Our research group fits people who have lost an arm above the elbow, and studies how they control powered joints from the muscles that remain. We need a powered above-elbow prosthetic arm for these experiments, small enough for a slight woman. The elbow, wrist rotation, wrist bending, fingers and thumb must all be powered.

The wearer lifts shopping, pinches small things and sometimes leans on the hand. A load must stay up with the motors off. The hand must come off without tools, so that we can compare hands. Use is indoors and dry. Our chargers give 16.8 V through a 5.5 × 2.1 mm barrel plug.

A small precision machine shop will build the arms. It has no wire erosion and cannot grind threads.

| Target | Value |
|---|---|
| Volume | 12 a year |
| Parts and shop time | under 12,000 US dollars an arm |
| Supply | 14.8 V nominal, carried in the arm |
| Mass with socket and sleeve | 1,850 g at most |
| Load in the palm | 3 kg |
| Peak torque, elbow | 12 Nm |
| Peak torque, each wrist axis | 2.2 Nm |
| Peak torque at the knuckle, in a pinch | 6 Nm |
| Elbow travel | 120° or more; full bend in 2 s unloaded |
| Wrist bending | 40° or more each way |
| Wrist rotation | endless |
| Leaning on the palm, elbow at 90° | 178 N without damage |
| Elbow axis to fingertip | 400 mm at most |
| Forearm, width and depth | 85 mm at most |
| End of the longest stump | 140 mm above the elbow axis |

## Design

**What the loads ask for**

The palm lies about 252 mm from the elbow axis. With the forearm level, 3 kg there asks for 3 × 9.81 × 0.252 = 7.4 Nm. The arm's own weight adds roughly 2 Nm, so the 12 Nm peak covers the lift. At the wrist the load's centre lies 60 mm along the hand and some 34 mm in front of the bending axis, so 69 mm away: up to 2.0 Nm for the load and about 0.3 Nm for the hand. At its worst angle that axis therefore needs 2.3 Nm, slightly more than the brief's 2.2 Nm.

Leaning is the hardest case for the structure. 178 N on the palm puts 45 Nm on the elbow, more than three times what its motor has to give.

To keep the cost down I want one motor for the elbow and both wrist axes: a 24 mm exterior-rotor brushless motor. I take it to give 15 mNm/A, so 60 mNm at the elbow's limit of 4 A and 67.5 mNm at the wrists' 4.5 A.

**An elbow that pushes**

A rotary reducer on the elbow axis is the obvious choice. At equal tooth pressure, torque grows with the cube of the diameter. A 23 mm reducer good for 2.2 Nm would have to grow to 40 mm across and 30 mm long for 12 Nm. That is about 240 g of steel. A roller screw with its nut, carrier and thrust parts weighs about 60 g, and mass is short, so the screw wins.

The screw pushes a crank of 16 mm radius. Its lead is 1.5 mm and its stroke 29.5 mm. Two planetary stages, 13.8:1, give 60 mNm × 13.8 × 0.72 = 0.6 Nm at the screw, and at 86% efficiency about 2,150 N. The lever is 7.3 mm with the arm straight and 5.6 mm fully bent, so the worst place still gives 12 Nm. One stage would give 680 N and under 4 Nm. Three stages would need 30,000 rpm for a bend in 2 s; two need about 8,100 rpm.

The drive swings on trunnions in the forearm. In the upper arm its 26 mm drum would either take the room of the socket's mounting screws, which stand about 25 mm apart, or lift the socket by some 40 mm, and the stump's end would then have to lie 160 mm above the elbow. As it is, the socket's floor lies at about 121 mm.

Leaning with the elbow at 90° meets a lever of 12.8 mm, so the screw carries about 44.9 / 0.0128 = 3,500 N. Needle thrust bearings that stand 9 kN take it. The trunnions sit in rubber that gives 0.3 mm; then a steel core lies on a stop ring. Lugs on the upper bracket meet the side plates at 0° and 135°. Bracket, side plates and the drive's gear housing are milled from 7075 aluminium.

**Two wrist axes from one reducer**

Three planetary stages would give 67.5 mNm × 51 × 0.61 = 2.1 Nm, which is too little. One stage and a 16:1 cycloid give 59.4:1, and so 67.5 × 59.4 × 0.61 = 2,450 mNm. At the elbow's 4 A they would give 2.17 Nm, too little for 3 kg at the worst angle. The higher current is still under the 5 A fuse, and heats the windings about a quarter more at the peak. The drive is 45 mm long from output face to motor end.

The cycloid has sixteen lobes running on seventeen 1 mm rollers. Without wire erosion, I have the roller ring milled from steel that is 450 HB as sold. The disk is milled from O1 tool steel, 0.01 mm small for its growth, then press quenched and its bore ground true to the lobes. Its rollers are picked from gauge pins.

The rotator stands in line with the forearm. In line as well, the flexor would still need a crosswise output about as thick as its 26 mm drum, and its 45 mm would take the arm from 360 to 405 mm. So it lies across the wrist. A tolerance ring slips at 3.5 Nm, or about 60 N on the palm, and the yoke then rests on a stop. Leaning therefore puts no more than about 3.5 Nm on the flexor's gearing.

Endless rotation rules out a cable loop. A four-way slip ring carries power and bus. Beyond it, a keyed block enters the hand's collar and four sprung pins click under its lugs. Two buttons with 1.7 mm of travel free the hand.

**Holding without current**

Holding 3 kg on the flexor's motor would take 2.3 Nm / 59.4 = 39 mNm, or 2.6 A in its winding for as long as the load is held, and the load would drop with the motor off. A brake that is released electrically draws current through every movement. I use roller clutches instead: four 2.5 mm rollers wedge at 7° between a cam and a hardened ring, and the motor's pins free them before they push. Elbow, both wrists and fingers have one each. The thumb's worm has a lead angle of 5.1° and locks by friction only above a coefficient of tan 5.1° × cos 20° = 0.084. Polished and greased, it may come near that; if it creeps, its lead angle must shrink.

**One motor for four fingers**

Three further finger motors at 36 g would add 108 g, and I have about 40 g in hand. So one 13 mm gearmotor turns a roller screw of 1 mm lead through 4:1 gears. The nut pulls index and middle fingers through a forked link. Ring and little fingers hang on sprung links, so they stop on an object while the others close on. Crossed links curl the tips.

Six newton-metres take 650 N at the nut, which is 650 × 1 / (2π × 0.86) = 120 Nmm at the screw, or 7.3 mNm at the motor before gear losses. The lever changes with the angle. The torque is 6 Nm or more between about 42° and 72° of closing, where the pinch lies, but only 3.7 Nm open and 4.7 Nm fully closed.

The thumb's worm is case-hardened and polished, as its thread can't be ground. Its wheel is throated phosphor bronze, so the teeth bear along lines.

**Skin, power and wiring**

At twelve arms a year no mould pays, so the covers are printed in PA12 with walls of about 1 to 1.5 mm. The thumb's opening in the palm cover stops short of the screw beside it. Any longer, it would take the seat from under that screw's head, and one screw alone would clamp the cover. Two flat 7.4 V packs in series flank the frame. A single block of twice the thickness would have to sit behind the swinging motor and take the depth from 71 to 93 mm. The packs stay in the arm and charge through a barrel socket in the rear cover.

A four-wire bus runs from the arm controller to two driver boards, up beside the rotator, through the slip ring and coupler, and round the flexor as a flexible circuit clamped in the hand. The control calls one movement at a time, so a 5 A fuse suffices. Leads to the covers have loops, so they can be plugged with the cover open.

**Putting it together**

Each wrist reducer is built in the open, where the rollers can be dropped in, and slid into its housing as one. Clutch, gear and motor follow. The rings have 0.02 mm of play and are held by set screws, so a drive can be opened again. The elbow drive is hung between the side plates before the frame closes. A shim, picked after measuring, leaves the elbow screw 0.01 to 0.02 mm of end float. Hand and forearm are finished apart and latched together; then the socket goes on, on three set screws, and the sleeve last.

**Check against the brief**

- Volume: met; nothing needs a mould or die.
- Cost: not costed; parts and shop hours must be priced against the 12,000 dollars before release. The shared motor, the printed covers and the ring of steel hard as sold serve it.
- Supply and charger: voltage and plug met, 14.8 V nominal, 4 × 4.2 = 16.8 V when full, and a 5.5 × 2.1 mm socket. The packs charge at 0.9 A; what current the group's chargers give is still to be asked.
- Mass: to be weighed; I estimate 1,810 g.
- 3 kg in the palm: not yet shown. At the wrist's worst angle it takes about 2.3 Nm, and the flexor gives 2.45 Nm at 4.5 A, only some 6% more, on an assumed motor constant and efficiency. Before the arm is released for 3 kg, the flexor must have lifted the load; if it can't, it needs a higher reduction. The elbow lifts it with margin, and the wrist's clutches are there to hold it; both to be tested.
- Elbow torque: 12 Nm at the worst angle by calculation, with nothing to spare; to be tested. If it falls short, the 4 A limit must rise.
- Wrist torque: 2.45 Nm calculated at 4.5 A, to be tested.
- Knuckle torque: 6 Nm in the pinch if the motor reaches 650 N, to be tested. Its torque at 2 A, less gear losses, has yet to be set against the 7.3 mNm.
- Elbow travel: met, 135°. Bend time: about 1.7 s expected, to be tested.
- Wrist bending: met, 45° each way. Rotation: met, no stop.
- Leaning: to be tested.
- Length: met, 360 mm. Forearm: met, 73 mm wide and 71 mm deep.
- Stump: met, 121 mm.
- Holding with motors off: clutches provide it, and the worm if its friction suffices; to be tested.
- Hand off without tools: met, two buttons.

Some weak spots remain. Ring and little fingers grip with only some 8 N. The thumb's wheel has little margin over first yield in the hardest pinch; its teeth must still be checked for fatigue, and the wheel enlarged if they fail. The joints are not sealed. The motors cannot run without a pause, and thermistors guard all five. Stalled, the finger and thumb motors could burn someone through the hand's cover, so each has a thermistor bonded to its case, which cuts its current. At what temperature it must do so has to be found by test before an arm is released to a wearer. Running time on 0.9 Ah is unproven, and must be measured over an experiment.

design.py (build123d, millimetres) builds the pieces and their assembly, and ends with product, the parts list, where each made piece names the folder of its shop programs. Its other words: bodies: what moves as one, the first standing still; joins: how the copies of a body hold; joints: a tree, each at 0 in the pose drawn; stops: copies that meet at the end of a range; loops: pins that close a linkage; couples: gears, screws, belts and cables; springs: their two ends; cables: drawn only; order: each copy with the way it comes from, and how far; show: about six seconds of the product at work; stands: false if it is held, hung or bolted down; mounted: what a wall, door or bench holds; carries: the load of its use; yearly: how many are made in a year; spec: the ratings, loads, sizes and flows of such a product; drives: what moves each axis; tools: tool points with their payload. Part 1 of 5:

FILE: design.py
"""Powered above-elbow prosthetic elbow, wrist rotator, wrist flexor, four coupled fingers and thumb."""

import functools
from math import acos, atan2, cos, degrees, hypot, pi, radians, sin, tan

from build123d import *


ELBOW_HEIGHT = 28.4
ELBOW_FLEXION, ELBOW_RANGE = 131, 135
FOREARM_OFFSET = 12  # the forearm's centre line lies behind the elbow axis
FLEXOR_Z, FLEXOR_RANGE, FLEXOR_SKEW = 192.5, 45, 25
HAND_LEAN, HAND_SHIFT = -5, (-1, 6)
FINGER_RANGE, THUMB_RANGE = 90, (-20, 65)

# Fits, on diameter
PRESS, RUN, SNUG = 0.02, 0.05, 0.005  # SNUG: seats of ball bearings
SLIP = 0.02  # the rings of a drive slide into their housing, and set screws hold them
PITCH = {1.6: 0.35, 2: 0.4, 2.5: 0.45, 3: 0.5, 4: 0.7, 5: 0.8, 8: 1, 10: 0.75, 16: 0.5}
CLEAR = {1.6: 1.8, 2: 2.2, 2.5: 2.7, 3: 3.2}
PIN_SEAT = 2.03  # for a 2 mm dowel in retaining compound
OUTPUT_PIN_D, JOURNAL_D, THRUST_WIDTH, THRUST_COLLAR = 2.01, 6, 4.5, 1.5
SHAFT_FLAT, INDEX_MAGNET = 0.4, (4, 2)  # depth of the flat on a gearhead's shaft; diameter and height

# Exterior-rotor motor; z runs from the face that meets the gear
STATOR_D, ROTOR_D, STATOR_TEETH, ROTOR_MAGNETS = 20, 24, 12, 14
MOUNT_FLANGE, TUBE_D, TUBE_END, STACK, BELL_Z, MOTOR_LENGTH = 2.5, 9, 12.5, (5, 11), 13.5, 15
FLUX_RING_BORE = 22.6
SHROUD_BORE, SHROUD_Z, LEAD_NOTCH = 24.6, (3.8, 9.7), 6.4  # each housing goes on round the rotor, and keeps the leads off it
PLANET_RATIO, PLANET_STAGE = 1 + 38 / 14, {1: 6.5, 2: 12}

# Roller clutch
CLUTCH_BORE, CLUTCH_LENGTH, CAM_WIDTH, CAM_CORE, LUG_WIDTH = 13, 6.5, 4, 4.15, 3
CLUTCH_ROLLER_D, ROLLER_ANGLE, WEDGE_ANGLE = 2.5, 28, 7
DRIVER_PIN_D, DRIVER_PIN_R, DRIVER_PIN_ANGLE = 2, 5.3, 56
ROLLER_R = (CLUTCH_BORE - CLUTCH_ROLLER_D) / 2 - 0.01
RAMP_HEIGHT = ROLLER_R * cos(radians(WEDGE_ANGLE)) - CLUTCH_ROLLER_D / 2 - 0.01
SPRING_FITTED, SPRING_FREE = 2 * ROLLER_R * sin(radians(ROLLER_ANGLE)) - CLUTCH_ROLLER_D, 3.2

# Cycloid and the stack of a wrist drive; z runs from the output bearing toward the motor
CARTRIDGE_D, LOBES, ROLLER_CIRCLE, ROLLER_D, ECCENTRIC, LOBE_PLAY = 23, 16, 20, 1, 0.57, 0.02
QUENCH_GROWTH = 0.01  # of the disk's radius, by which its lobes are milled small
CARRIER_PINS, CARRIER_PIN_R, HEX_AF, HUB_LENGTH, OUTPUT_SCREW_LENGTH = 6, 6.7, 10, 4.8, 7
# At 2.45 Nm the disk bears on its cam with 410 N, and the shaft on each of its bearings with 205 N; when the flexor slips, with 590 and 295 N.
# The cam's rollers stand 1800 N, the pilot HK0306 840 N, the ball bearing 440 N
CAM_BORE, CAM_ROLLER, CAM_ROLLERS, PILOT_BEARING, PLATE_BEARING = 9, (1.5, 3), 15, (3, 6.5, 6), (6, 13, 3.5)  # the open one of ISO 15 series 18, which is narrower than the shielded
OUTPUT_HEAD = (1.2, 2.8)  # floor of the socket, and top
RING_Z, ROLLER_LENGTH, DISK_Z, DISK_WIDTH, PLATE_WIDTH, COUNTERWEIGHT = 8, 5, 9.1, 2.8, 3.9, (17, 1)
KEEPER_D, KEEPER_LENGTH = ROLLER_CIRCLE - ROLLER_D - 0.1, 1  # the carrier's flange and the plate's spigot lie inside the rollers' two ends, and keep them within 0.05 of their seats
RING_WIDTH, CAM_Z = ROLLER_LENGTH + 0.2, (DISK_Z - 0.1, DISK_Z + DISK_WIDTH + 0.2)
RING_D, DOG_D, DOG_Z = CARTRIDGE_D - SLIP, 1.5, RING_Z + RING_WIDTH / 2
PILOT_Z, PLATE_Z = DISK_Z - 0.3 - PILOT_BEARING[2], RING_Z + RING_WIDTH
CLUTCH_Z = PLATE_Z + PLATE_WIDTH
MOTOR_Z = CLUTCH_Z + CLUTCH_LENGTH + PLANET_STAGE[1]
DRIVE_END = MOTOR_Z + MOUNT_FLANGE

# Elbow; (x, z) in the forearm, x toward the point of the elbow
TRUNNION, CRANK_R, CRANK_ANGLE = (22.5, 27), 16, 55  # the crank's angle from the forearm when the arm is straight
ELBOW_LEAD, ELBOW_SCREW_END, ELBOW_CLUTCH_Z, NUT_SEAT = 1.5, -51.4, 3.5, -0.4
NEEDLE_THRUST, THRUST_FLOOR = (5, 15, 4), -12.8  # AXK 0515 between two AS washers stands 9 kN; the screw pushes 2150 N, and 3500 N when the wearer leans on it
THRUST_SHIM = 0.3  # picked from a set after the stack is measured, for an end float of 0.01 to 0.02: 1 mm at the fingertips at the most
ELBOW_MOTOR_Z = ELBOW_CLUTCH_Z + CLUTCH_LENGTH + PLANET_STAGE[2]
CHEEK_Y, PLATE_Y, RETAINER_Y, PIVOT_D, TRUNNION_D = (12, 16.4), (17.5, 22.5), 27, 8, 5  # the cheeks have 0.3 of end play between the flanges of the pivot bushes
# Leaning puts 1750 N on each pivot: 55 MPa in its bush, 260 MPa at the edge of a nut pivot's seat, and 290 MPa under an elbow pivot's shoulder, which 4.5 kN of preload keep shut
PIVOT_THREAD, PIVOT_SEAT, PIVOT_LENGTH, PIVOT_SOCKET, PIVOT_RELIEF = (5, 0.5, 3.5), 0.9, 6.7, (4, 3), (4.3, 1.1)  # diameter, pitch, length; across flats, depth; diameter, width
PIVOT_EYE, CRANK_EYE, CRANK_BOSS_Y, PIVOT_BUSH_LENGTH, NUT_BUSH_LENGTH = 15, 14, 17.2, 5.5, 4
CRANK_SCREW_Y = (CHEEK_Y[0] + CRANK_BOSS_Y) / 2
PLATE_HEEL, NOSE_ANGLE, STOP_R, STOP_Y = [(4.7, -4.5), (20.6, 9.8)], 295, (8.3, 12.5), 21.5  # a lug on each cheek meets the side plate's heel when straight, its nose when bent
BUSHING_D, RETAINER_R, RETAINER_ANGLE, CARRIER_HALF, HOUSING_HALF = 14, 12.1, 36, 10.9, 16.5
BUSHING_CORE, BUSHING_WIDTH, BUSHING_GIVE, STOP_RING_WIDTH = 8, 6, 0.3, 1.5  # the rubber cushions the first 250 N, at 2.6 MPa; then its steel core lies on the stop ring
STOP_RING_PRESS = 0.05
THRUST_SCREWS = [(x, y) for x in (-9, 9) for y in (-10.2, 10.2)]
SPINE_X, SPINE_SCREWS, RAIL_X, RAIL_SCREWS, RAIL_TOP_Y, PLATE_BACK = (-3.5, 2.5), (21.5, 30.5), (30.4, 34.5), (44, 50.5), 12, 35.5
SPINE_DOWELS = (16.5, 35.5)  # bring both pivot bushes into line
END_PLATE_Z, END_PLATE_POCKET, REAR_SCREW_Z = (104.5, 110.3), 3, 23
HALL_ANGLE, HALL_HOLES, HALL_GAP = 45, [(6, -3.3), (6, 3.3)], 3.4  # from the seat of the board to the magnet
MAGNET_ARM_SCREWS, CHEEK_SCREWS = [(-7.3, 7.8), (-12, 7.8)], [(-1.5, 13.2), (-26.5, 13.2)]
GUARD, GUARD_Y = [(0, 0, 7), (-9, 16, 4), (-13, 7, 6.5)], (29.2, 31)

# Socket connector and socket; z runs up the upper arm
CONNECTOR_AT, CARRYING_ANGLE, CONNECTOR_D, CONNECTOR_BAND, COLLAR_D, CONNECTOR_LENGTH = (-22.5, -2, 19), 10, 64, 9, 61, 28
CONNECTOR_SCREWS = [(x, y) for x in (-9, 16) for y in (-10.3, 14.3)]
LEAD_HOLE = (7, 20.3)  # for the electrodes' panel socket
# Three set screws at 1 Nm draw the turntable against the connector's lip, and hold 28 Nm about the arm; slackened, the elbow's plane is set, and drawn back, the arm comes off
TURNTABLE_D, TURNTABLE_HEIGHT, LIP_BORE, CLAMP_Z, CLAMP_GROOVE, CLAMP_SCREW, CLAMP_ANGLES = 56, 7, 53, 3.8, 1.5, (4, 5), (80, 200, 320)
SOCKET_TWIST, SOCKET_WALL, SLEEVE_WALL = 28, 2.5, 3
ACCESS_D, ACCESS_Z, ACCESS_ANGLE = 19, 61, -13
SOCKET_FLOOR, LEAD_INLET_Z, LEAD_GROOVE = (104, 124, 2), 112, (3.2, 1.1)  # z at the middle and at the rim, and thickness; width and depth
# z, from and to across, half depth
SOCKET_ROWS = [(9.2, -33.5, 33.5, 33.5), (20, -34, 36, 34), (30, -36, 48, 40), (42, -40, 55, 45), (60, -46, 53, 48), (85, -54, 53, 51), (110, -61, 52, 53), (170, -69, 50, 55), (235, -79.5, 42.5, 54.5)]
BRIM_HEIGHT, BRIM_FLARE, BRIM_ROUND = 12, (3, 4), (2.8, 1)  # the brim turns out from the skin, and its lip is rounded; inside and outside
SLEEVE_ROWS = [(107, -63, 55, 55.5), (135, -67, 54, 56.5), (170, -71.5, 52.5, 57.5), (235, -85.5, 48.5, 60.5), (270, -97, 51, 66), (300, -112, 72, 69), (325, -129, 78, 70), (350, -146, 63, 68),
               (370, -136, 46, 60), (385, -116, 24, 46), (395, -94, 0, 28), (400, -72, -28, 10)]
# two edges of (across, z), and the thickness; a strap that is doubled back on hook-and-loop is drawn as thick as its layers
WEBBING = {"shoulder": ([(0, 333.8), (12, 274)], [(-21.5, 329.8), (-9.5, 270)], 3), "junction": ([(12, 273.7), (19, 237)], [(-9.5, 269.7), (-2, 231)], 2),
           "under": ([(-6, 247), (-46, 212), (-71, 178)], [(-2.5, 226), (-28, 194), (-64, 152)], 1.2), "over": ([(19, 243), (44, 213)], [(11, 229), (46, 190)], 1.2),
           "back": ([(-34, 389), (-69, 387)], [(-37, 371), (-68, 371)], 1.5), "top": ([(-10, 390), (10, 383), (22, 376)], [(-1, 376), (14, 371), (29, 366)], 1.5),
           "tab": ([(42, 109), (15, 102), (-9, 98), (-25, 108)], [(29, 157), (10, 152), (-12, 147), (-26, 132)], 2), "patch": ([(-35, 110), (-35, 156)], [(-27, 110), (-27, 156)], 1.2),
           "seam": ([(-107, 305), (-82, 333), (-55, 352), (-31, 360)], [(-103, 301), (-78, 328), (-52, 346), (-29, 354)], 0.8),
           "front seam": ([(-4, 361), (21, 359), (43, 345), (54, 319), (53, 291)], [(-3, 355), (18, 353), (38, 342), (48, 319), (48, 291)], 0.8),
           "fold": ([(-7, 369.5), (0, 334)], [(-28, 366.2), (-21.5, 330)], 4.2), "ring": ([(-11.8, 380.7), (-13, 389)], [(-32, 377.6), (-33, 387)], 2.4),
           "chest": ([(-69.3, 387), (-98, 381)], [(-68.3, 371), (-103, 367)], 4.5), "hem": ([(-140, 345), (-124, 324), (-111, 308)], [(-135, 347), (-119.5, 326.5), (-107, 310.5)], 0.8)}
STRAP_RING_AT, STRAP_LOOP, CUFF_OPENING = (-19, 374), (3.3, 5.7, 20), (11, 149)
TAPES = {"long": ([(-25, 66), (-44, 76)], [(-26, 56), (-41, 64)]), "short": ([(-22, 46), (-39, 57)], [(-20, 37), (-35, 47)])}
ELECTRODES = [(z, side) for z in (135, 160) for side in (-1, 1)] + [(185, 1)]  # a pair over each muscle, and the reference

# Forearm covers; (x, y) round the outside at the foot and at the top of the battery bays
COVER_WALL, COVER_FOOT, BAY_Z, COVER_TOP, COVER_SPLIT, COVER_FRONT, RECESS_X, COVER_Y, REAR_Y = 1.5, 9.5, 39, 112, 36, -12, -5.5, 28.5, 21.5
BAY_FOOT = [(COVER_SPLIT, -38.3), (21, -37), (-9.5, -30.8), (COVER_FRONT, -28.5), (COVER_FRONT, 32.5), (-10, 34.5), (COVER_SPLIT, 35)]
BAY_TOP = [(COVER_SPLIT, -31.5), (6, -28), (-9.5, -19), (COVER_FRONT, -16.5), (COVER_FRONT, 27), (-10, 29), (COVER_SPLIT, 29.5)]
HUMP = [(48.5, COVER_TOP), (48.5, 67.5, 2), (55.7, 66, 2), (55.7, 56.2, 2), (47, 35.8), (47, 32), (COVER_SPLIT + 1, COVER_FOOT)]
SHELF, SHELF_Y = [(48, 64.2), (37, 64.2), (27, 66.6), (13, 66.6)], 12  # its underside; keeps the slack of the leads off the elbow's rotor
TOP_SCREW, TOP_LUG_Y, TOP_PAD_Y, TRAINING_SWITCH_Z, ROCKER_AT = (28.5, 104), (-28.8, 27.5), (-33, 32), 57, (42.5, 102.5)
PAD_Z = 67  # where the raised pad over the arm controller begins
BATTERY = (30, 11, 58)
CHARGE_AT, CHARGE_FUSE_AT = (27.6, 47), (27, 62)  # (y, z) on the inner side of the rear cover
CONTROLLER_SIZE, CONTROLLER_AT, CONTROLLER_HOLES = (36, 21), (-5.5, 2.6, 83.5), [(-15, -2.6), (12, -2.6)]
DRIVER_SIZE, DRIVER_AT, DRIVER_HOLES, DRIVER_PITCH = (38, 24), (42.4, 0, 83), [(-16.5, 0), (16.5, 0)], 4.4
BOARD, CONTROLLER_BOARD = 1.0, 1.6
# Plugs on the boards: x, y, and the turn that points the mouth away from -y
CONTROLLER_PLUGS = {"battery": (5.5, 5.9, 180), "bus": (2.1, -5.9, 0), "electrodes": (-12.5, 6.9, 180), "sensor": (-8.9, -7.1, 0), "training": (-4.4, 6.9, 180)}
DRIVER_PLUGS = {"motor": (7.8, -7.4, 0), "bus in": (-5.5, -7.4, 0), "bus on": (-5.5, 7.4, 180), "rotor": (6.3, 9.6, 180), "index": (14.2, 9.6, 180)}
HAND_PLUGS = {"bus": (5.2, -11.9, 0), "flexor": (14.9, 5.5, 90), "fingers": (-15.8, 5.4, -90), "thumb": (-12, -13.2, 0), "sensor": (0.4, 12.8, 180),
              "flexor rotor": (17, -5.2, 90), "finger rotor": (-13.4, 13.8, 0), "thumb rotor": (-16.9, -2, 90)}
HALL_PLUG = (11.6, 0, 90)

# Rotator and coupler
ROTATOR_Z, ROTATOR_FLANGE, ROTATOR_SCREW_R, ROTATOR_D = 162, 5, 17.5, 30
# Two 6803 stand 1570 N each: 3 kg in the level hand load the front one with 280 N, and 178 N on the palm, once the flexor has slipped to its stop, with 1380 N
ROTATOR_BEARING, BEARING_SPACER, RING_SEAT, SPACER_SCREWS = (17, 26, 5), 6, 1, (90, 180, 270)
ROTATOR_REACH = RING_SEAT + 2 * ROTATOR_BEARING[2] + BEARING_SPACER - RING_Z  # of its output beyond the flexor's
SPACER_Z = ROTATOR_Z - ROTATOR_BEARING[2] - BEARING_SPACER / 2
SLIP_RING_SIZE, SLIP_RING_Z, SLIP_RING_PILOT = (28, 35), 156, 0.9  # the stator is centred on the housing's nose, the rotor on a spigot of the coupler's base
TRACK_R, TRACK_PITCH, TRACK_WIDTH, BRUSH_D = 14.45, 0.9, 0.6, 0.5
LEAD_SLOT, INDEX_R = (1, 8.4), 16.2  # open to the side, so that no plug is threaded; the index magnet's place
ROTATOR_STEPS, DUCT_ANGLE = [(44, 120), (39.5, 144.5), (37.5, 163)], 20
COUPLER_D, BASE_Z, COLLAR_Z, COUPLER_TOP = 37.5, 163.3, 166.3, 176.5
LATCH_BLOCK, LATCH_Z, LATCH_Y, LATCH_PIN_D, LATCH_WAIST_D, LATCH_TRAVEL = (20, 19.2, 173), 169.1, 10.2, 2.5, 1, 1.7
LATCH_LUG_X, LATCH_HEAD, LATCH_STOP_D, BLOCK_CORNER, POCKET_LEAD, COUPLER_KEY = 7.9, (7, 9.3), 1.5, 1.1, 1, (12.5, 4)
LATCH_STOP, LATCH_SEAT, BUTTON_X, CONTACT_Y = (LATCH_HEAD[1] + LATCH_STOP_D / 2, 11.6), 15, 19.8, 14.5
FOOT_SCREWS = [(x, y) for x in (-6, 1) for y in (-5, 5)]

# Flexor; x runs along its axis toward the motor, y toward the palm
FLEXOR_OUTPUT_X, DRUM_D, FOOT_X, FOOT_HALF = -20.5, 26, (-16, 4), 7.6
YOKE_X, YOKE_RING_X, YOKE_R, EAR_ANGLE, EAR_D = (-21.8, 9.5), 5, 16, 88, 5.6
YOKE_BUSH_D, DRUM_SHROUD_D, FLEXOR_BEARING = 27.6, 25.6, (17, CARTRIDGE_D, 4)
TOLERANCE_RING, HUB_PLAY = (12, 13.5, 4.5), 0.25  # slips at 3.5 Nm, or 60 N on the palm, and the yoke's stop then takes the load off the gearing
TONGUE_X, TONGUE_SCREWS, TONGUE_PAD_SCREWS = (-6.5, 9), [(-5, 8.8), (4.4, 8.8)], [(0.4, 33.5), (9, 33.5), (9, 26.5)]
TAB_THICKNESS, TAB_X, TAB_TOP = 5.6, -10, 16.5  # 178 N on the palm bend the tongue's tab with 9.1 Nm: 190 MPa across its screws
LEAD_NOTCH_ANGLE, LEAD_BOND_ANGLE, FLEX_CIRCUIT = 25, 60, 0.2  # on the drum, from the palm's side; thickness
LEAD_CLAMP_SCREWS, LEAD_CLAMP_HEIGHT = [(20.9, 31), (28.3, 31)], 3.3
TONGUE_PAD, TONGUE_PAD_X, TONGUE_RIB = 2.5, 12, (3.2, 6.2, 1.5)  # a rib on the skeleton keys the pad against twisting

# Hand; x toward the little finger, y toward the palm, z from the flexor axis along the screw
CASING_X, CASING_Y, CASING_Z, WING_Y = 10.6, 9.75, (22.2, 79), -7
GEAR_MODULE, GEAR_TEETH, PINION_TEETH, GEAR_Z, FINGER_MOTOR_ANGLE, FINGER_MOTOR_D = 0.4, 68, 17, (19, 22), 220, 13
FINGER_LEAD, FINGER_CLUTCH_D, FINGER_PLATE_Z, FINGER_COLLAR_Z, WEB_Z, NUT_BORE = 1, 17, 26.5, 34.5, (40.5, 42.5), 15
FINGER_RING_SCREWS = (45, 135)  # in the casing's corners; they take the clutch's torque alone
PLATE_THREAD, PLATE_PILOT = (16, 2.1), (14.5, 4.5)  # diameter, and how far each reaches; the thread takes the 650 N of opening with 8 MPa, and sets the thrust bearings' play
NUT_BODY, NUT_NOSE, PLUNGER_Z, CROSS_PIN_Z, PLUNGER_TRAVEL = 7, 5, 63, 80, 13.3
# Both links at their full stretch bend the carriage's neck with 37 MPa, and pull its screw with 230 N
PLUNGER_TOP, CARRIAGE_Z, CARRIAGE_FLAT, CARRIAGE_X, CARRIAGE_HALF, CARRIAGE_ARM_Y = CROSS_PIN_Z + 3.6, 72.4, 66, (6.4, 15), 3, 2
KNUCKLE, ANCHOR, DRIVE_PIN, OUTER_DRIVE_PIN, CURL_ARM = (-4, 89), (-1.1, 4.7), (6.9, 6.2), (8.5, 6.2), 6.2  # (y, z); the outer fingers close less, and so clear each other
FINGER_WIDTH, OUTER_FINGER_WIDTH, FINGER_PITCH, SIDE_PLATE, TONGUE_WIDTH, LINK_WIDTH = 13.3, 12, 18.7, 2.3, 8.3, 2.5
# A pinch of 75 N on one tip pulls its link with 570 N: 60 MPa of shear in the pins, 40 MPa in the aluminium eyes, 17 MPa between the lever's tang and the nylon tip
LINK_PIN_D, LINK_EYE_D, TIP_SEAT, TIP_TANG = 2.5, 5.2, 6, (2.5, 1.7, 14.5)  # half thickness at root and end, and where the end lies
FINGER_SCREW_Y, FINGER_WEB_Y, PLATE_BEVEL = -2.9, -1.6, 0.7  # the side plates of the fingers, and the thumb's plate, are bevelled all round
TWIN_SCREWS = [(FINGER_SCREW_Y, 26.5), (5.1, 13)]
SEGMENT, LITTLE_SEGMENT, TIP_ANGLE, TIP_LENGTH = 38, 33, 27, {"index": 39, "middle": 46, "little": 28}
RING_KNUCKLE, RING_FAN, LITTLE_KNUCKLE, LITTLE_FAN = (27, -1, 81), 10, (38.5, 1.5, 70), 23
POST_HEIGHT, POST_SCREWS, BLOCK_SCREWS = 6, (-11.7, -5.7), [(-7.6, 75), (7.6, 75)]
# Two horns on each knuckle post catch the ball's pin when an outer finger is bent back past open; their flat ends are slanted, so that the little finger's web swings over them
BACK_STOP_ANGLE, HORN_SLANT, HORN_FACE, HORN_TIP_R, HORN_GAP, BALL_PIN_D = 3, 20, (-0.8, 0.25), 0.8, 4.6, 2
# A link is a close-wound tension spring of music wire, screwed onto two eyes. Its 21 free coils open at 12 N and take 2.4 N a mm
LINK_SPRING_D, LINK_WIRE, LINK_COILS, LINK_SPRING_Z = 6, 0.9, 25, 3.4
ROD_LENGTH, ROD_FOOT_X, ROD_FOOT_Y, BALL_D, BALL_WIDTH = 30, (25, 32.5), 5.5, 4.8, 4
HAND_BOARD_SIZE, HAND_BOARD_AT, HAND_BOARD_HOLES = (39, 33), (14, -11.25, 54.5), [(-6.4, 13.6), (15.5, -12.5)]
FINGER_INDEX = (15, 62.6)  # (x, z) of the magnet in the carriage, and of the Hall switch under the board, when the hand is open
BACK_SCREWS, BACK_SIDE_SCREW, PALM_SCREWS = [(15.5, 30), (29.5, 25.5)], (-8.5, 75.5), [(-7.6, 56), (21, 24.6)]
# z, from and to across, height of the shoulders at each side, place and height of the crown
BACK_ROWS = [(3, -21.5, 33, -20, -15, 1, -34.8), (18, -22.3, 35, -21.5, -15.5, 1, -33.2), (36, -22.4, 38.5, -21, -15.5, 4, -25), (52, -22, 41.5, -20.3, -15.5, 8, -21.5),
             (64, -21.7, 43, -19.7, -15.5, 8, -21), (79.5, -19.5, 40, -17.5, -14.5, 8, -19)]
PALM_ROWS = [(19, -12, 33, 13, 10, 10, 17), (32, -17, 37.5, 17, 14, 10, 21), (46, -26, 40.5, 21, 15, 6, 22), (62, -22, 43, 19, 14.5, 6, 19)]
SHELL_WALL, SHELL_SEAM = 1.5, -3

# Thumb; x outward from its axis, y toward the palm's side, z along the axis
# The wheel is throated, of hard-drawn phosphor bronze CuSn8; the worm is case-hardened and polished. Each pair is lapped in its own bracket, and runs in synthetic gear grease
THUMB_AT, THUMB_SKEW, WORM_MODULE, WORM_PITCH_D, WHEEL_TEETH, WHEEL_WIDTH = (-21, 6.7, 32), 22, 0.8, 9, 18, 6.4
THUMB_PLATE_Z, UPPER_LUG_Z, LOWER_LUG_Z, THUMB_HEX, THUMB_MOTOR_D, THUMB_MOTOR_LENGTH = (3.4, 7.9), (8, 12.2), (-6.6, -3.4), 7.5, 10, 39
WHEEL_D, WHEEL_BEVEL, WHEEL_HUB_D, WHEEL_BACKLASH = 17, 0.5, 10, 0.04
WHEEL_DEDENDUM, WHEEL_ROOT_HEIGHT = 1.3 * WORM_MODULE, 0.72  # the roots are round, and wide enough for a ball mill of 1 mm
WHEEL_SEAT_Z = LOWER_LUG_Z[1] + 0.02  # the pinch presses the wheel's hub onto the lower lug, and its throat then lies level with the worm
THUMB_SLEEVE_Z = 0.2 - WHEEL_WIDTH / 2  # the plate runs on the thumb's pin by a hexagon sleeve, which reaches down through the wheel and is driven by it
THUMB_INSERT = (3.5, 5)  # diameter and length of the brass heat-set inserts M2.5 in the thumb's tip
THUMB_TIP_SCREWS, BRACE_SCREWS, THUMB_BRACKET_SCREWS = [(24.5, 27), (18.5, 24)], [(23.5, -1), (23, 8)], [(-7.6, 43.5), (7.6, 43.5)]
THUMB_LEAD_SLOT = (19, 28, 33.3, 36.5)  # passes the plugs of the thumb's motor
THUMB_MOTOR_X, WORM_X, SADDLE_X = -6.5, (-14.8, -25), (-5.6, 3.4)
WORM_COLLAR, WORM_SHAFT_D, GEARHEAD_SHAFT = (6.9, 2.8), 4, (2, 11)  # the collar's set screw passes through the worm's shaft and bears on the flat of the gearhead's
# The worm turns between two bushes, whose flanges lie against the posts and take its thrust either way: 14 MPa in the pinch, and 150 MPa in the arm of the outer post
WORM_BUSH, OUTER_POST_R, OUTRIGGER_Z = (WORM_SHAFT_D, 8, 4), 4.4, (23, 26.3)
WORM_POST_X, OUTER_POST_X = (WORM_X[0] + 1, -8.8), (WORM_X[1] - WORM_BUSH[2], WORM_X[1] - 1)
WORM_CHAMFER = 1  # along the axis; at both ends it reaches under the thread's root, so that the thread runs out blunt
PINION_PHASE, WORM_PHASE = 19.3, 90  # each meshes with its wheel as drawn


def polar(r, angle):
    return r * cos(radians(angle)), r * sin(radians(angle))


# What follows from the sizes
CRANK = tuple(-v for v in polar(CRANK_R, CRANK_ANGLE)[::-1])  # the nut's pivot on the upper arm
NUT_AT = polar(CRANK_R, CRANK_ANGLE + ELBOW_FLEXION)[::-1]
DRIVE_LENGTH = hypot(TRUNNION[0] - NUT_AT[0], TRUNNION[1] - NUT_AT[1])
DRIVE_TILT = degrees(atan2(TRUNNION[0] - NUT_AT[0], TRUNNION[1] - NUT_AT[1]))
RETAINER_EARS = [polar(RETAINER_R, RETAINER_ANGLE + 90 * k) for k in range(4)]
END_PLATE_SCREWS = [(sum(SPINE_X) / 2, 0), (sum(RAIL_X) / 2, -RAIL_TOP_Y), (sum(RAIL_X) / 2, RAIL_TOP_Y)]
ROTATOR_SCREWS = [polar(ROTATOR_SCREW_R, angle) for angle in (-10, 110, 230)]
CLUTCH_ROLLERS = [polar(ROLLER_R, side + turn) for side in (0, 180) for turn in (-ROLLER_ANGLE, ROLLER_ANGLE)]
DRIVER_PINS = [polar(DRIVER_PIN_R, side + turn) for side in (0, 180) for turn in (-DRIVER_PIN_ANGLE, DRIVER_PIN_ANGLE)]
CYCLOID_ROLLERS = [polar(ROLLER_CIRCLE / 2, 360 * k / (LOBES + 1)) for k in range(LOBES + 1)]
OUTPUT_PINS = [polar(CARRIER_PIN_R, 360 * k / CARRIER_PINS) for k in range(CARRIER_PINS)]
CAM_ROLLER_PLACES = [polar((CAM_BORE - CAM_ROLLER[0]) / 2 - 0.005, 360 * k / CAM_ROLLERS) for k in range(CAM_ROLLERS)]
RING_SCREWS = {stages: (-length - CLUTCH_LENGTH / 2, -length / 2, MOUNT_FLANGE / 2) for stages, length in PLANET_STAGE.items()}  # clutch ring, ring gear and mount, from the motor's face
YOKE_EARS = [(side * YOKE_R * sin(radians(EAR_ANGLE)), YOKE_R * cos(radians(EAR_ANGLE))) for side in (-1, 1)]
FINGER_MOTOR = polar(GEAR_MODULE * (GEAR_TEETH + PINION_TEETH) / 2, FINGER_MOTOR_ANGLE)
MOTOR_SET_SCREW = (FINGER_MOTOR[0], FINGER_MOTOR[1] - FINGER_MOTOR_D / 2 - 3, (CASING_Z[0] + FINGER_PLATE_Z) / 2)
WORM_LEAD_ANGLE = degrees(atan2(WORM_MODULE, (WORM_PITCH_D**2 - WORM_MODULE**2) ** 0.5))
WORM_LEAD = round(pi * WORM_PITCH_D * tan(radians(WORM_LEAD_ANGLE)), 3)
WHEEL_HELIX = round(WORM_LEAD_ANGLE - THUMB_SKEW, 1)  # left-handed
WHEEL_PITCH_D = WORM_MODULE * WHEEL_TEETH / cos(radians(WHEEL_HELIX))
MAGNET_Y, MAGNET_Z = -PLATE_Y[1] - HALL_GAP, LOWER_LUG_Z[0] - HALL_GAP  # of the elbow, of the thumb
FINGER_RING_Z, WORM_SCREW_X = (CASING_Z[0] + FINGER_PLATE_Z) / 2, WORM_X[0] - WORM_COLLAR[1] / 2
WORM_CENTRES = (WHEEL_PITCH_D + WORM_PITCH_D) / 2
WORM_Y = THUMB_AT[1] + WORM_CENTRES
THROAT_R = WORM_PITCH_D / 2 + WORM_CENTRES * tan(radians(THUMB_SKEW)) ** 2  # at the pitch line; the skew makes it flatter than the worm

# Frames of the links
FOREARM = Pos(0, 0, ELBOW_HEIGHT)
UPPER_ARM = FOREARM * Rot(0, 180 + ELBOW_FLEXION, 0)
ON_BRACKET = Pos(*CONNECTOR_AT) * Rot(CARRYING_ANGLE, 0, 0)
CONNECTOR = UPPER_ARM * ON_BRACKET
SOCKET = CONNECTOR * Rot(0, 0, SOCKET_TWIST)
ELBOW_DRIVE = FOREARM * Pos(TRUNNION[0], 0, TRUNNION[1]) * Rot(0, DRIVE_TILT, 0)
ELBOW_NUT = ELBOW_DRIVE * Pos(0, 0, -DRIVE_LENGTH)
WRIST = FOREARM * Pos(FOREARM_OFFSET, 0, 0)
FLEXOR = WRIST * Pos(0, 0, FLEXOR_Z)
TONGUE = FLEXOR * Rot(0, HAND_LEAN, 0)
ON_TONGUE = Rot(0, 0, FLEXOR_SKEW) * Pos(*HAND_SHIFT, 0)
HAND = TONGUE * ON_TONGUE
ON_HAND = Pos(*THUMB_AT) * Rot(0, -THUMB_SKEW, 0)
THUMB = HAND * ON_HAND
KNUCKLES = [Pos(-FINGER_PITCH / 2, *KNUCKLE), Pos(FINGER_PITCH / 2, *KNUCKLE),
            Pos(*RING_KNUCKLE) * Rot(0, RING_FAN, 0), Pos(*LITTLE_KNUCKLE) * Rot(0, LITTLE_FAN, 0)]
SEGMENTS = [SEGMENT, SEGMENT, SEGMENT, LITTLE_SEGMENT]
ROD_HEADS = [(knuckle * Pos(0, *OUTER_DRIVE_PIN)).position for knuckle in KNUCKLES[2:]]
ROD_FEET = [Vector(x, ROD_FOOT_Y, head.Z - (ROD_LENGTH**2 - (head.X - x) ** 2 - (head.Y - ROD_FOOT_Y) ** 2) ** 0.5) for x, head in zip(ROD_FOOT_X, ROD_HEADS)]
WRIST_DRIVES = [WRIST * Pos(0, 0, ROTATOR_Z - ROTATOR_REACH) * Rot(180, 0, 0), FLEXOR * Pos(FLEXOR_OUTPUT_X, 0, 0) * Rot(0, 90, 0) * Rot(0, 0, 180)]
MOTORS = [ELBOW_DRIVE * Pos(0, 0, ELBOW_MOTOR_Z) * Rot(0, 0, 90), *(drive * Pos(0, 0, MOTOR_Z) for drive in WRIST_DRIVES)]
CLUTCHES = [ELBOW_DRIVE * Pos(0, 0, ELBOW_CLUTCH_Z) * Rot(0, 0, 90), *(drive * Pos(0, 0, CLUTCH_Z) for drive in WRIST_DRIVES), HAND * Pos(0, 0, FINGER_PLATE_Z) * Rot(180, 0, 0)]
BATTERIES = [Pos(9, -21, 71.5) * Rot(-5.5, 0, 0) * Rot(0, 0, -21), Pos(7, 23.8, 71.5) * Rot(4.3, 0, 0) * Rot(0, 0, 180)]

X, Y, Z = Vector(1, 0, 0), Vector(0, 1, 0), Vector(0, 0, 1)
CUT, KEEP = Mode.SUBTRACT, Mode.INTERSECT


# ---------------------------------------------------------------- sketches and features


def outline(points):
    """A polygon; a third number rounds that corner."""
    corners = []
    for k, (x, y, *r) in enumerate(points):
        here = Vector(x, y)
        back, on = ((Vector(*points[i % len(points)][:2]) - here).normalized() for i in (k - 1, k + 1))
        half = acos(max(-1, back.dot(on))) / 2
        corners.append([here + back * (r[0] / tan(half)), here + (back + on).normalized() * (r[0] / sin(half) - r[0]), here + on * (r[0] / tan(half))] if r and r[0] else [here])
    return closed(corners)


def belt(circles):
    """The outline of a belt laid anticlockwise round circles (x, y, r); a negative radius presses it in from outside."""
    ways = [atan2(b[1] - a[1], b[0] - a[0]) - acos((a[2] - b[2]) / hypot(b[0] - a[0], b[1] - a[1])) for a, b in zip(circles, circles[1:] + circles[:1])]
    corners = []
    for k, (x, y, r) in enumerate(circles):
        sweep = (ways[k] - ways[k - 1]) % (2 * pi) - (2 * pi if r < 0 else 0)
        corners.append([Vector(x + r * cos(ways[k - 1] + sweep * f), y + r * sin(ways[k - 1] + sweep * f)) for f in ((0, 0.5, 1) if r else (0,))])
    return closed(corners)


def closed(corners):
    edges = []
    for corner, following in zip(corners, corners[1:] + corners[:1]):
        if len(corner) == 3:
            edges.append(Edge.make_three_point_arc(*corner))
        if (corner[-1] - following[0]).length > 1e-6:
            edges.append(Edge.make_line(corner[-1], following[0]))
    return Face(Wire(edges))


def disc(d, x=0, y=0):
    return Face(Wire.make_circle(d / 2, Plane((x, y, 0))))


def square(x0, x1, y0, y1, r=0):
    return outline([(x0, y0, r), (x1, y0, r), (x1, y1, r), (x0, y1, r)])


def hexagon(across_flats):
    return outline([polar(across_flats / 2 / cos(pi / 6), 30 + 60 * k) for k in range(6)])


def flatted(d, play=0):
    """The section of a shaft with a flat toward +x, or with play that of its hub's bore."""
    r, x = (d + play) / 2, (d + play) / 2 - SHAFT_FLAT
    y = (r * r - x * x) ** 0.5
    return closed([[Vector(x, y), Vector(-r, 0), Vector(x, -y)]])


def sheet_plane(axis, lo, hi):
    """Sketches are drawn in (y, z) across x, in (x, z) across y and in (x, y) across z."""
    return {"x": Plane.YZ.offset(lo), "y": Plane.XZ.offset(-hi), "z": Plane.XY.offset(lo)}[axis]


def slab(sketches, axis, lo, hi, mode=Mode.ADD, at=Location()):
    """Extrudes sketches between two stations on an axis."""
    plane = at * sheet_plane(axis, *sorted((lo, hi))).location
    extrude([plane * face for face in (sketches if isinstance(sketches, list) else [sketches])], abs(hi - lo), dir=Plane(plane).z_dir, mode=mode)


def block(x0, x1, y0, y1, z0, z1, mode=Mode.ADD, at=Location()):
    slab(square(x0, x1, y0, y1), "z", z0, z1, mode, at)


def turn(profile, mode=Mode.ADD, at=(Location(),)):
    """Revolves a profile of (diameter, z) about z; a third number chamfers that corner."""
    points = []
    for k, (d, z, *c) in enumerate(profile):
        here = Vector(d / 2, z)
        neighbours = [Vector(profile[i % len(profile)][0] / 2, profile[i % len(profile)][1]) for i in (k - 1, k + 1)]
        points += [here + (other - here).normalized() * c[0] for other in neighbours] if c and c[0] else [here]
    solid = Solid.revolve(Plane.XZ * outline([(p.X, p.Y) for p in points]), 360, Axis.Z)
    add([place * solid for place in at], mode=mode)


def facing(point, way):
    return Plane(Vector(*point), z_dir=way).location


def holes(d, mouths, way, depth, blind=False, lead=0, at=Location()):
    """Drills from each mouth; a blind hole ends in the drill's point, and lead is the chamfer at the mouth."""
    mouth = [(d + 2 * lead, 0), (d, lead)] if lead else [(d, 0)]
    turn([(0, 0), *mouth, (d, depth), (0, depth + blind * d / 2 * tan(radians(20)))], CUT, [at * facing(p, way) for p in mouths])


def tapped(d, mouths, way, depth, at=Location()):
    """Blind threads, drilled two pitches deeper."""
    core, floor = d - PITCH[d], depth + 2 * PITCH[d]
    turn([(0, 0), (d, 0), (d, depth), (core, depth), (core, floor), (0, floor + core / 2 * tan(radians(20)))], CUT, [at * facing(p, way) for p in mouths])


def countersunk(d, mouths, way, depth, at=Location()):
    holes(CLEAR[d], mouths, way, depth, lead=(2.24 * d - CLEAR[d]) / 2, at=at)


def dimple(d, z, angle=180):
    """The seat of a cone-point set screw in the rim of a ring."""
    holes(1, [(*polar(d / 2, angle), z)], -Vector(*polar(1, angle)), 1.2, blind=True, lead=0.6)


def involute(module, teeth, helix=0, backlash=0.05):
    """Outline of a 20 degree gear with a tooth on +x."""
    pitch = module * teeth / 2 / cos(radians(helix))
    pressure = atan2(tan(radians(20)), cos(radians(helix)))
    base, root, tip = pitch * cos(pressure), pitch - 1.25 * module, pitch + module
    roll = lambda r: tan(a := acos(min(1, base / r))) - a
    half = lambda r: degrees((pi * module / 2 - backlash) / cos(radians(helix)) / 2 / pitch + roll(pitch) - roll(r))
    corners = []
    for k in range(teeth):
        for side, radii in ((-1, (root, pitch, tip)), (1, (tip, pitch, root))):
            corners.append([Vector(*polar(r, 360 * k / teeth + side * half(r))) for r in radii])
    return closed(corners)


def row_at(rows, z):
    """The section (from, to, half depth) at z, on curves that pass through the rows and never overshoot them."""
    k = max(0, min(len(rows) - 2, sum(row[0] <= z for row in rows) - 1))
    rates = [[(v - u) / (b[0] - a[0]) for u, v in zip(a[1:], b[1:])] for a, b in zip(rows, rows[1:])]
    slopes = [rates[0], *([2 * p * q / (p + q) if p * q > 0 else 0 for p, q in zip(a, b)] for a, b in zip(rates, rates[1:])), rates[-1]]
    h = rows[k + 1][0] - rows[k][0]
    t = (z - rows[k][0]) / h
    return [(1 + 2 * t) * (1 - t) ** 2 * a + t * (1 - t) ** 2 * h * p + t * t * (3 - 2 * t) * b + t * t * (t - 1) * h * q for a, b, p, q in zip(rows[k][1:], rows[k + 1][1:], slopes[k], slopes[k + 1])]


def oval(lo, hi, depth, inset=0):
    points = [Vector((lo + hi) / 2 - ((hi - lo) / 2 - inset) * sin(k * pi / 6), (depth - inset) * cos(k * pi / 6)) for k in range(12)]
    return Wire([Edge.make_spline(points, periodic=True, parameters=list(range(13)))])


def limb(rows, stations, inset=0, flare=0):
    """A smooth body through oval sections at these z; its top widens by the flare."""
    turned_out = lambda z: flare * max(0, 1 + (z - rows[-1][0]) / BRIM_HEIGHT) ** 2
    return Solid.make_loft([Pos(0, 0, z) * oval(*row_at(rows, z), inset - turned_out(z)) for z in stations])


def on_limb(rows, x, z, rise):
    """The point over (x, z) on the side of a limb that faces out, rise above its surface."""
    lo, hi, depth = row_at(rows, z)
    angle = acos(max(-1, min(1, (2 * x - lo - hi) / (hi - lo))))
    skin = lambda a, v: (lambda lo, hi, depth: Vector((lo + hi) / 2 + (hi - lo) / 2 * cos(a), -depth * sin(a), v))(*row_at(rows, v))
    here = skin(angle, z)
    return here + (skin(angle, z + 0.1) - here).cross(skin(angle + 0.01, z) - here).normalized() * rise


def band(rows, left, right, thickness):
    """A strip that lies on a limb between two edges through points (x, z)."""
    edges = [Edge.make_spline([Vector(*p) for p in points]) for points in (left, right)]
    grid = [steps(*((p.X, p.Y) for p in (edge @ t for edge in edges)), 5) for t in steps(0, 1, 11)]
    face = Face.make_surface_from_array_of_points([[on_limb(rows, x, z, 0) for x, z in row] for row in grid], min_deg=3)
    return Solid.thicken(face, thickness if face.normal_at().Y < 0 else -thickness)


def steps(start, end, count):
    """Even steps between two numbers or two points."""
    if isinstance(start, tuple):
        return list(zip(*(steps(a, b, count) for a, b in zip(start, end))))
    return [start + (end - start) * k / (count - 1) for k in range(count)]


# ---------------------------------------------------------------- standard parts

HEADS = {"ISO4762": {1.6: (3, 1.6, 1.5), 2: (3.8, 2, 1.5), 2.5: (4.5, 2.5, 2), 3: (5.5, 3, 2.5)}, "ISO7380": {2.5: (4.7, 1.4, 1.5), 3: (5.7, 1.65, 2)},
         "ISO10642": {2: (4.48, 1.24, 1.3), 2.5: (5.6, 1.55, 1.5), 3: (6.72, 1.86, 2)}, "TAPPING": {2.2: (4.2, 1.8, 1.5), 2.9: (5.5, 2.3, 2)}}

@functools.cache
def make_screw(standard, d, length):
    head, height, key = HEADS[standard][d]
    tip = [(0, -length), (0.25 * d, -length), (d, 0.8 * d - length)] if standard == "TAPPING" else [(0, -length), (d, -length, 0.1 * d)]
    top = 0 if standard == "ISO10642" else height
    with BuildPart() as screw:
        if standard == "ISO10642":
            turn([*tip, (d, -height), (head, 0), (0, 0)])
        elif standard == "ISO4762":
            turn([*tip, (d, 0), (head, 0), (head, height, 0.1 * height), (0, height)])
        else:
            turn([*tip, (d, 0), (head, 0), (head, 0.15 * height), (0.9 * head, 0.42 * height), (0.7 * head, 0.75 * height), (0.45 * head, height), (0, height)])
        slab(hexagon(key), "z", top - 0.55 * height, top, CUT)
    return screw.part


@functools.cache
def make_dowel(d, length):
    with BuildPart() as dowel:
        turn([(0, 0), (d, 0, 0.1 * d), (d, length, 0.1 * d), (0, length)])
    return dowel.part


@functools.cache
def make_tube(bore, d, length):
    """Spacers, magnets and coil springs."""
    with BuildPart() as tube:
        turn([(bore, 0), (d, 0), (d, length), (bore, length)])
    return tube.part


@functools.cache
def make_bearing_ring(bore, d, width, outer):
    split = bore + 0.32 * (d - bore)
    with BuildPart() as ring:
        turn([(split + 0.3, 0), (d, 0, 0.15), (d, width, 0.15), (split + 0.3, width)] if outer else [(bore, 0), (split, 0), (split, width), (bore, width)])
    return ring.part


@functools.cache
def make_thrust_washer(on_shaft):
    """Thrust ball bearing F6-12M: the housing washer stands on z = 0, the shaft washer carries the balls."""
    with BuildPart() as washer:
        if on_shaft:
            turn([(JOURNAL_D, 3.2), (11.8, 3.2), (11.8, THRUST_WIDTH), (JOURNAL_D, THRUST_WIDTH)])
            with Locations((0, 0, 2.3)), PolarLocations(4.5, 9):
                Sphere(0.98)
        else:
            turn([(JOURNAL_D + 0.2, 0), (12, 0), (12, 1.3), (JOURNAL_D + 0.2, 1.3)])
    return washer.part


@functools.cache
def make_needle_washer(on_shaft):
    """Needle thrust bearing AXK 0515: one AS washer stands on z = 0, the other lies on the cage."""
    bore, d, width = NEEDLE_THRUST
    with BuildPart() as washer:
        if on_shaft:
            turn([(bore, 1.3), (d - 0.2, 1.3), (d - 0.2, 2.7), (bore + 1, 2.7), (bore + 1, width - 1), (d - 0.2, width - 1), (d - 0.2, width), (bore, width)])
            add([Rot(0, 0, 40 * k) * Solid.make_cylinder(0.99, 2.8, Plane((3.7, 0, width / 2), z_dir=X)) for k in range(9)])
        else:
            turn([(bore + 0.2, 0), (d, 0), (d, 1), (bore + 0.2, 1)])
    return washer.part


@functools.cache
def make_cone_screw(d=2, length=2.5, key=0.9):
    """Its point lies at the origin."""
    with BuildPart() as screw:
        turn([(0, 0), (d, d / 2), (d, length), (0, length)])
        slab(hexagon(key), "z", length - 0.4 * d, length, CUT)
    return screw.part


@functools.cache
def make_dog_screw():
    """Its shoulder lies at the origin."""
    with BuildPart() as screw:
        turn([(0, -0.7), (DOG_D, -0.7), (DOG_D, 0), (2.5, 0, 0.2), (2.5, 2.3), (0, 2.3)])
        slab(hexagon(1.3), "z", 1.1, 2.3, CUT)
    return screw.part


def make_e_clip():
    with BuildPart() as clip:
        turn([(3.2, 0), (7, 0), (7, 0.6), (3.2, 0.6)])
        slab(outline([(0, -1.35), (4, -2.2), (4, 2.2), (0, 1.35)]), "z", 0, 0.6, CUT)
    return clip.part


def make_set_screw():
    with BuildPart() as screw:
        turn([(0, -3), (2, -3, 0.24), (2, 0), (0, 0)])
        slab(hexagon(0.9), "z", -1.2, 0, CUT)
    return screw.part


# ---------------------------------------------------------------- motor, planetary gear and clutch


def make_stator():
    """Twelve laminated teeth, each with its coil, wound A-a-c-C-B-b-a-A-C-c-b-B; three Hall sensors and a thermistor lie in its slots."""
    with BuildPart() as stator:
        slab(disc(STATOR_D), "z", *STACK)
        gap = outline([(5.6, -0.72), (9, -1.63), (9.35, -0.5), (11, -0.5), (11, 0.5), (9.35, 0.5), (9, 1.63), (5.6, 0.72)])
        slab([Rot(0, 0, 360 * (k + 0.5) / STATOR_TEETH) * gap for k in range(STATOR_TEETH)] + [disc(TUBE_D + RUN)], "z", *STACK, CUT)
        coil = Plane.YZ.offset(6.2) * square(-1.45, 1.45, STACK[0] - 1.3, STACK[1] + 1.3, 1.2)
        add([Rot(0, 0, 360 * k / STATOR_TEETH) * Solid.extrude(coil, X * 2.7) for k in range(STATOR_TEETH)])
    return stator.part


def make_magnet_ring():
    with BuildPart() as ring:
        turn([(STATOR_D + 0.6, STACK[0] - 0.5), (ROTOR_D, STACK[0] - 0.5), (ROTOR_D, BELL_Z), (FLUX_RING_BORE, BELL_Z), (FLUX_RING_BORE, STACK[1] + 0.5), (STATOR_D + 0.6, STACK[1] + 0.5)])
        slab([Rot(0, 0, 360 * k / ROTOR_MAGNETS) * square(10, FLUX_RING_BORE / 2 - 0.1, -0.4, 0.4) for k in range(ROTOR_MAGNETS)], "z", 0, BELL_Z, CUT)
    return ring.part


def make_motor_mount():
    with BuildPart() as mount:
        turn([(7 - SNUG, 0, 0.3), (RING_D, 0, 0.3), (RING_D, MOUNT_FLANGE), (10.6, MOUNT_FLANGE), (10.6, STACK[0]), (TUBE_D, STACK[0]), (TUBE_D, TUBE_END, 0.3),
              (7 - SNUG, TUBE_END, 0.2), (7 - SNUG, TUBE_END - 3), (6, TUBE_END - 3), (6, 3), (7 - SNUG, 3)])
        dimple(CARTRIDGE_D, MOUNT_FLANGE / 2)
    return mount.part


def make_rotor_bell():
    with BuildPart() as bell:
        turn([(3 - PRESS, TUBE_END), (4.2, TUBE_END), (4.2, TUBE_END + 0.3), (FLUX_RING_BORE - PRESS, TUBE_END + 0.3, 0.2), (FLUX_RING_BORE - PRESS, BELL_Z), (ROTOR_D, BELL_Z),
              (ROTOR_D, MOTOR_LENGTH, 0.5), (3 - PRESS, MOTOR_LENGTH)])
        holes(5.5, [(*polar(7, 72 * k), MOTOR_LENGTH) for k in range(5)], -Z, 3)
    return bell.part


def make_ring_gear(stages):
    length = PLANET_STAGE[stages]
    with BuildPart() as ring:
        turn([(9, -length), (RING_D, -length, 0.3), (RING_D, 0), (15.4, 0), (15.4, 0.8 - length), (9, 0.8 - length)])
        dimple(CARTRIDGE_D, -length / 2)
    return ring.part


def make_planet_carrier(stages):
    length = PLANET_STAGE[stages]
    with BuildPart() as carrier:
        slab(disc(8.9), "z", -length - 0.1, 1 - length)
        slab(flatted(4), "z", -length - 2, -length - 0.1)
        for stage in range(stages):
            top = -stage * (PLANET_STAGE[2] - PLANET_STAGE[1])
            slab(disc(15.2), "z", top - 5.6, top - 4.6)
            slab([disc(4.6, *polar(5.2, 120 * k)) for k in range(3)] + [disc(5.4)] * stage, "z", top - 4.6, top - 0.1)
    return carrier.part


def make_sun_gear():
    with BuildPart() as sun:
        turn([(3 - PRESS, -4.3), (5.6, -4.3), (5.6, -0.4), (4.2, -0.4), (4.2, 0), (3 - PRESS, 0)])
    return sun.part


def make_clutch_ring(bore=CARTRIDGE_D, length=CLUTCH_LENGTH, angles=(180,)):
    with BuildPart() as ring:
        turn([(CLUTCH_BORE, 0), (bore - SLIP, 0, 0.3), (bore - SLIP, length, 0.3), (CLUTCH_BORE, length, 0.2)])
        for angle in angles:
            dimple(bore, length / 2, angle)
    return ring.part


def make_finger_clutch_ring():
    return make_clutch_ring(FINGER_CLUTCH_D, FINGER_PLATE_Z - CASING_Z[0], FINGER_RING_SCREWS)


def make_clutch_cam(ramp=RAMP_HEIGHT):
    """Two lugs, and between them a wedge face for each roller and a flat behind each spring."""
    with BuildPart() as cam:
        slab(square(-LUG_WIDTH / 2, LUG_WIDTH / 2, -7, 7), "z", 0, CAM_WIDTH)
        slab(disc(CLUTCH_BORE - 0.6), "z", 0, CAM_WIDTH, KEEP)
        slab(disc(2 * CAM_CORE), "z", 0, CAM_WIDTH)
        ramps = [Rot(0, 0, side + way * (ROLLER_ANGLE - WEDGE_ANGLE)) * square(ramp, 5, -2, 2) for side in (0, 180) for way in (-1, 1)]
        for relief in (*ramps, square(3.75, 5, -2, 2), square(-5, -3.75, -2, 2)):
            slab(relief, "z", 0, CAM_WIDTH, CUT)
        holes(4 - PRESS, [(0, 0, 0)], Z, CAM_WIDTH)
    return cam.part


def make_clutch_driver():
    with BuildPart() as driver:
        slab(disc(CLUTCH_BORE - 0.2), "z", 0, 2)
        slab([disc(DRIVER_PIN_D, *p) for p in DRIVER_PINS], "z", -3.8, 0)
        slab(flatted(4, SLIP), "z", 0, 2, CUT)
    return driver.part


# ---------------------------------------------------------------- cycloid


def make_cycloid_ring():
    """An open pocket for each roller, and room for the lobes between them. A pocket fits its roller, and so bears a fifth of the pressure on a lobe."""
    with BuildPart() as ring:  # cut from steel that is hard as sold, so that no quench follows, as the shop has no wire erosion
        slab(disc(RING_D), "z", 0, RING_WIDTH)
        slab([disc(ROLLER_D + RUN, *p) for p in CYCLOID_ROLLERS], "z", 0, RING_WIDTH, CUT)
        slab(disc(ROLLER_CIRCLE), "z", 0, RING_WIDTH, CUT)
        slab([disc(3.24, *polar(9.1, 360 * (k + 0.5) / (LOBES + 1))) for k in range(LOBES + 1)], "z", 0, RING_WIDTH, CUT)
        slab(belt([(0, DOG_Z - RING_Z + dz, (DOG_D + RUN) / 2) for dz in (-0.2, 0.2)]), "x", -RING_D, -ROLLER_CIRCLE / 2, CUT)  # a dog screw in this slot takes the output's torque
    return ring.part


def lobe_point(t, stock=0):
    """The path of a roller's centre on the disk, moved in by the roller's radius."""
    n, r = LOBES + 1, ROLLER_CIRCLE / 2
    centre = Vector(r * cos(t) - ECCENTRIC * cos(n * t), r * sin(t) - ECCENTRIC * sin(n * t))
    outward = Vector(r * cos(t) - ECCENTRIC * n * cos(n * t), r * sin(t) - ECCENTRIC * n * sin(n * t)).normalized()
    return centre - outward * (ROLLER_D / 2 + LOBE_PLAY - stock)


def make_cycloid_disk(stock=0):
    """Squat, and press quenched, so that it stays round. Its bore is then ground true to the lobes, and the rollers are picked to it from gauge pins. Stock is on the lobes."""
    stations = (-0.012, 0, 0.012, 0.05, 0.12, 0.2, 0.3, 0.5, 0.7, 0.8, 0.88, 0.95, 0.988)
    with BuildPart() as disk:  # the lobes are milled before the quench, as the shop has no wire erosion
        slab(closed([[lobe_point(2 * pi * (k + s) / LOBES, stock) for s in stations[i:i + 3]] for k in range(LOBES) for i in range(0, 12, 2)]), "z", 0, DISK_WIDTH)
        holes(CAM_BORE, [(0, 0, 0)], Z, DISK_WIDTH)
        holes(3.2, [(*p, 0) for p in OUTPUT_PINS], Z, DISK_WIDTH)
    return disk.part


def carrier_body(front, shoulder, end):
    """The seat of the output bearings, the flange that keeps the rollers in, and the holes for the output screw, the pilot bearing and the pins."""
    top = DISK_Z - 0.3
    turn([(0, front + 0.2), (17, front + 0.2, 0.3), (17, shoulder), (KEEPER_D, shoulder), (KEEPER_D, top, 0.1), (0, top)])
    holes(5, [(0, 0, end)], Z, top - end)
    holes(PILOT_BEARING[1] - PRESS, [(0, 0, top)], -Z, top - PILOT_Z, lead=0.2)
    holes(2, [(*p, top) for p in OUTPUT_PINS], -Z, 4, blind=True)


def make_output_carrier():
    """The flexor's; its output screw seats on the stub, so that the hub is free to slip on the tolerance ring."""
    end = -HUB_LENGTH - HUB_PLAY
    with BuildPart() as carrier:
        turn([(0, end), (TOLERANCE_RING[0], end, 0.4), (TOLERANCE_RING[0], 0.2), (0, 0.2)])
        carrier_body(0, RING_Z, end)
    return carrier.part


def make_long_carrier():
    """The rotator's; its hexagon drives the coupler's base."""
    end = 0.3 - HUB_LENGTH - ROTATOR_REACH
    with BuildPart() as carrier:
        slab(hexagon(HEX_AF), "z", end, 0.2 - ROTATOR_REACH)
        turn([(HEX_AF + 0.2, end), (HEX_AF + 3, end), (HEX_AF + 3, end + 1.4)], CUT)  # lead-in
        carrier_body(-ROTATOR_REACH, RING_Z - RING_SEAT, end)
    return carrier.part


def make_tolerance_ring():
    """A band of spring steel, whose waves are squeezed between shaft and hub."""
    bore, d, width = TOLERANCE_RING
    with BuildPart() as ring:
        slab([Rot(0, 0, 20 * k) * square(bore / 2, d / 2 + 1, -0.7, 0.7) for k in range(18)], "z", 0.5, width - 0.5)
        slab(disc(d + PRESS), "z", 0, width, KEEP)
        turn([(bore - PRESS, 0), (bore + 0.6, 0), (bore + 0.6, width), (bore - PRESS, width)])
    return ring.part


def make_ring_seat():
    """Lies between the rotator's cycloid ring and its rear bearing, of which it touches the outer ring alone."""
    d = ROTATOR_BEARING[1] - SLIP
    with BuildPart() as seat:
        turn([(KEEPER_D + 0.4, 0.3), (23.6, 0.3), (23.6, 0), (d, 0), (d, RING_SEAT), (KEEPER_D + 0.4, RING_SEAT)])
    return seat.part


def make_outer_spacer():
    """Three dog screws in its groove hold the rotator's output against a pull."""
    d, half, groove = ROTATOR_BEARING[1] - SLIP, BEARING_SPACER / 2, (DOG_D + RUN) / 2
    with BuildPart() as spacer:
        turn([(22.4, -half, 0.6), (d, -half), (d, -groove), (d - 1.5, -groove), (d - 1.5, groove), (d, groove), (d, half), (22.4, half, 0.6)])
    return spacer.part


def make_inner_spacer():
    return make_tube(17 + RUN, 19, BEARING_SPACER)


def make_eccentric_shaft(stock=0):
    """Hardened and ground, as needles run on its pilot and on its cam; stock is what the grinder takes off each diameter."""
    pilot, journal, tail = PILOT_BEARING[0] + stock, PLATE_BEARING[0] + stock, 4 + SNUG + stock
    start, shoulder, step, end = PILOT_Z + 0.3, CAM_Z[1], CLUTCH_Z - 0.2, CLUTCH_Z + 4.2
    with BuildPart() as shaft:
        turn([(0, start), (pilot, start, 0.3), (pilot, shoulder), (journal, shoulder), (journal, step, 0.2), (tail, step), (tail, end, 0.2), (0, end)])
        slab(disc(CAM_BORE - 2 * CAM_ROLLER[0] - 0.02 + stock, ECCENTRIC), "z", *CAM_Z)
    return shaft.part


def make_counterweight():
    """Its hub keeps the cam's rollers in."""
    d, thickness = COUNTERWEIGHT
    with BuildPart() as weight:
        slab(disc(d), "z", 0, thickness)
        block(0, 9, -9, 9, 0, thickness, CUT)
        slab(disc(9.2), "z", 0, thickness)
        holes(PLATE_BEARING[0] - PRESS, [(0, 0, 0)], Z, thickness)
    return weight.part


def make_bearing_plate():
    """Carries the eccentric shaft; its spigot stands round the counterweight and inside the cycloid's rollers."""
    seat, floor, hollow = PLATE_BEARING[1] - SNUG, PLATE_BEARING[2], COUNTERWEIGHT[0] + 0.4
    with BuildPart() as plate:
        turn([(hollow, -KEEPER_LENGTH), (KEEPER_D, -KEEPER_LENGTH, 0.1), (KEEPER_D, 0), (RING_D, 0, 0.3), (RING_D, PLATE_WIDTH, 0.3), (9.5, PLATE_WIDTH), (9.5, floor), (seat, floor), (seat, 0, 0.2), (hollow, 0)])
    return plate.part


def make_output_screw():
    with BuildPart() as screw:
        turn([(0, -OUTPUT_SCREW_LENGTH), (5, -OUTPUT_SCREW_LENGTH, 0.5), (5, -1.6), (3.9, -1.6), (3.9, 0), (15, 0), (15, OUTPUT_HEAD[1], 0.4), (0, OUTPUT_HEAD[1])])
        slab(hexagon(3), "z", *OUTPUT_HEAD, CUT)
    return screw.part
